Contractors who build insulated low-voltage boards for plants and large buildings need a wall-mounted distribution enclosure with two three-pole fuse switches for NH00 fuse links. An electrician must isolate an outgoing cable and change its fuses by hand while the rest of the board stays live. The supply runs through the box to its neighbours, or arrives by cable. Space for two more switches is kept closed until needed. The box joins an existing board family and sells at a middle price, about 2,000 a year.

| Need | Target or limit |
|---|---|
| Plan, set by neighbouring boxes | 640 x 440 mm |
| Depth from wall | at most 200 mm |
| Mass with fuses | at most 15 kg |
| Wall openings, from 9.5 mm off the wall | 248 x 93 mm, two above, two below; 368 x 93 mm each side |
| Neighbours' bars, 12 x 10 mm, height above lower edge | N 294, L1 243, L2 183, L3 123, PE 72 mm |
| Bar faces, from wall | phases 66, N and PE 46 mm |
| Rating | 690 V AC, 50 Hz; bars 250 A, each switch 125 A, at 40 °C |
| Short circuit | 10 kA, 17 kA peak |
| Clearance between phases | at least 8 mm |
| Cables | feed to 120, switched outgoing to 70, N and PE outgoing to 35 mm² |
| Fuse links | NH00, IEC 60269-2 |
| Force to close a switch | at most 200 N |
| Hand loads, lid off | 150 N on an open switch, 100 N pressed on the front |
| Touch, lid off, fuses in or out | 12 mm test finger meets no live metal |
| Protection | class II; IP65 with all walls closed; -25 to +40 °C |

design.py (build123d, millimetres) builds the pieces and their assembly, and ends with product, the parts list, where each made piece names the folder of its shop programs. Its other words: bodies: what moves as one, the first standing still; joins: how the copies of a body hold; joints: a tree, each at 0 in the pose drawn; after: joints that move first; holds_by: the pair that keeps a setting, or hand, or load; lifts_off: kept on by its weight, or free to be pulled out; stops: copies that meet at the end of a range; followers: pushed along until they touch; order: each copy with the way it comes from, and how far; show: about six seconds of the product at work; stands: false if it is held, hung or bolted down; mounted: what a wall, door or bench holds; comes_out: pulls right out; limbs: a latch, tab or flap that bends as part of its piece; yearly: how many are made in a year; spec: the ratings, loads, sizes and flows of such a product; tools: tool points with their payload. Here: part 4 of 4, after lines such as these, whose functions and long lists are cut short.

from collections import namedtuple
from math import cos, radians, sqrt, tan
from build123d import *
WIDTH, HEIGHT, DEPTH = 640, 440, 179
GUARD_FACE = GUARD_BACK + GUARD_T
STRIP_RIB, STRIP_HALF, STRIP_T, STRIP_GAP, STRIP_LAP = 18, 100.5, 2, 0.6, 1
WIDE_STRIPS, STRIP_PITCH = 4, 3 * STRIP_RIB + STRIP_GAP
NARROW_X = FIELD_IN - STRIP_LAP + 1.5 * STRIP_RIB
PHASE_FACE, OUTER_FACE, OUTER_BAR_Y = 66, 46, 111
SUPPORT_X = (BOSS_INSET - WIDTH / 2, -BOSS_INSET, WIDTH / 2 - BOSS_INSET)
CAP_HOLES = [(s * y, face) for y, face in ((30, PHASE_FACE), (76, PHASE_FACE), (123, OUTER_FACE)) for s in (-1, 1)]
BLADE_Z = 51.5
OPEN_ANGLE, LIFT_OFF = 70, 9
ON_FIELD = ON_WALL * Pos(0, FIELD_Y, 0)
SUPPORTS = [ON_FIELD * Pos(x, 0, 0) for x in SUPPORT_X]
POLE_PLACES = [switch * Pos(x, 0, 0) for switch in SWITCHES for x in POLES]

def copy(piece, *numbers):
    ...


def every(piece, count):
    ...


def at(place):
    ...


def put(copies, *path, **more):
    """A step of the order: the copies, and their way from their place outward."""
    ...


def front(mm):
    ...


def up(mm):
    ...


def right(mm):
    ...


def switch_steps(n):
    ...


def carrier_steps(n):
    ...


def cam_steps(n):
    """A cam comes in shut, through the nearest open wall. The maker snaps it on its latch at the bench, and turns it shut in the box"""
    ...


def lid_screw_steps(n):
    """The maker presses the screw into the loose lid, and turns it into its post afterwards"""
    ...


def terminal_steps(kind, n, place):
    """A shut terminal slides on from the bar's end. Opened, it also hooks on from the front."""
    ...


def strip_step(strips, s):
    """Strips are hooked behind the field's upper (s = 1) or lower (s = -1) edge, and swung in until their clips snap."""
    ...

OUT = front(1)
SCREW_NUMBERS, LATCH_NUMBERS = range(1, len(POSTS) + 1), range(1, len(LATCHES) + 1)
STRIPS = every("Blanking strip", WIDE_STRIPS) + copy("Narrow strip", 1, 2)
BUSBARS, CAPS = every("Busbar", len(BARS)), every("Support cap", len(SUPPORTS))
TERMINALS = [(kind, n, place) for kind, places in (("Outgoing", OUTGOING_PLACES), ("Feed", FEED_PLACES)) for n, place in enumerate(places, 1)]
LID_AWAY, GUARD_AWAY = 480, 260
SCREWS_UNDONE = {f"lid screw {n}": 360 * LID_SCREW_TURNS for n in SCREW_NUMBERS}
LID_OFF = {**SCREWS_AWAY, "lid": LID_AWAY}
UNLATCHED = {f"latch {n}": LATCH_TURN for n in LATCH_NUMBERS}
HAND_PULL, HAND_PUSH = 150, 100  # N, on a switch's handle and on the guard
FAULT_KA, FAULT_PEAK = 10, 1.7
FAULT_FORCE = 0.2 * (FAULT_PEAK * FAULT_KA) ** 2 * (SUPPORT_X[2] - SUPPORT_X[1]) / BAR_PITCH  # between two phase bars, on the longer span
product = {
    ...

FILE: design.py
    "order": [
        put(["Base-1"]),
        put(copy("Short gasket", 1, 2), up(20)),
        put(copy("Short gasket", 3, 4), up(-20)),
        put(["Long gasket-1"], right(-20)),
        put(["Long gasket-2"], right(20)),
        put(["Lid gasket-1"], front(20)),
        put(copy("Bar support", 1, 2) + copy("Guard pillar", 1, 2), front(130)),
        put(copy("Support screw", 1, 2, 3, 4, 7, 8), front(130)),
        put(BUSBARS, right(-WIDTH - 10)),
        *(step for terminal in TERMINALS for step in terminal_steps(*terminal)),
        put(["Bar support-3"], right(60)),
        put(copy("Guard pillar", 3, 4, 5, 6), front(130)),
        put(copy("Support screw", 5, 6, 9, 10, 11, 12), front(130)),
        put(CAPS, front(130)),
        put(every("Cap screw", len(SUPPORTS) * len(CAP_HOLES)), front(130)),
        *switch_steps(1),
        *switch_steps(2),
        *carrier_steps(1),
        *carrier_steps(2),
        {"group": "guard", "steps": [put(["Touch guard-1"]), strip_step(STRIPS[:-1], 1), strip_step(STRIPS[-1:], -1)]},
        put(["@guard"], front(GUARD_AWAY)),
        put(copy("Guard latch", *LATCH_NUMBERS), front(30)),
        *(step for n in LATCH_NUMBERS for step in cam_steps(n)),
        put(["Lid-1"], front(70)),
        *(step for n in SCREW_NUMBERS for step in lid_screw_steps(n)),
    ],
    "show": [
        {"move": SCREWS_UNDONE, "seconds": 0.7},
        {"move": LID_OFF, "seconds": 0.7},
        {"move": {"switch 1": OPEN_ANGLE}, "seconds": 0.7},
        {"move": {"switch 2": OPEN_ANGLE}, "seconds": 0.7},
        {"move": {"switch 1": 0, "switch 2": 0}, "seconds": 0.8},
        {"move": UNLATCHED, "seconds": 0.3},
        {"move": {"guard": GUARD_AWAY}, "seconds": 0.9},
        {"move": {"guard": 0}, "seconds": 0.8},
        {"move": dict.fromkeys(UNLATCHED, 0), "seconds": 0.3},
        {"move": {**SCREWS_UNDONE, "lid": 0}, "seconds": 0.6},
        {"move": dict.fromkeys(SCREWS_UNDONE, 0), "seconds": 0.5},
    ],
    "stands": False,
    "mounted": ["Base-1"],
    "spec": {
        "size": [WIDTH, DEPTH, HEIGHT],
        "grams": 13200,
        "volts": 690, "amps": 250, "hz": 50, "ka": FAULT_KA, "cooling": "AN",
        "watts_lost": 110,  # an estimate, with both switches at 125 A
        "ip": 65,  # only once flange plates or further boxes close the walls; as delivered they are open
        "loads": [
            {"on": "Busbar-3", "newtons": round(FAULT_FORCE), "way": up(1), "at": at(ON_FIELD * Pos(sum(SUPPORT_X[1:]) / 2, 0, PHASE_FACE))},
            {"joint": "switch 1", "newtons": HAND_PULL},
            {"on": "Touch guard-1", "newtons": HAND_PUSH, "way": front(-1), "at": at(ON_FIELD * Pos(0, 0, GUARD_FACE))},
            {"on": "Blanking strip-2", "newtons": HAND_PUSH, "way": front(-1), "at": at(ON_FIELD * Pos(NARROW_X - STRIP_RIB + 2 * STRIP_PITCH, 0, GUARD_FACE + STRIP_T))},
        ],
        "mates": [["Fuse link-2", "NH00 fuse"], ["Contact jaw-2", "NH00 base", at(POLE_PLACES[1] * Pos(0, 0, BLADE_Z)), OUT], ["Busbar-3", "bar 12x10"]],
        "swap": {"pull": OUT, "grip": "Fuse carrier-1", "release": "switch 1", "live": True, "tools": True},
    },
}
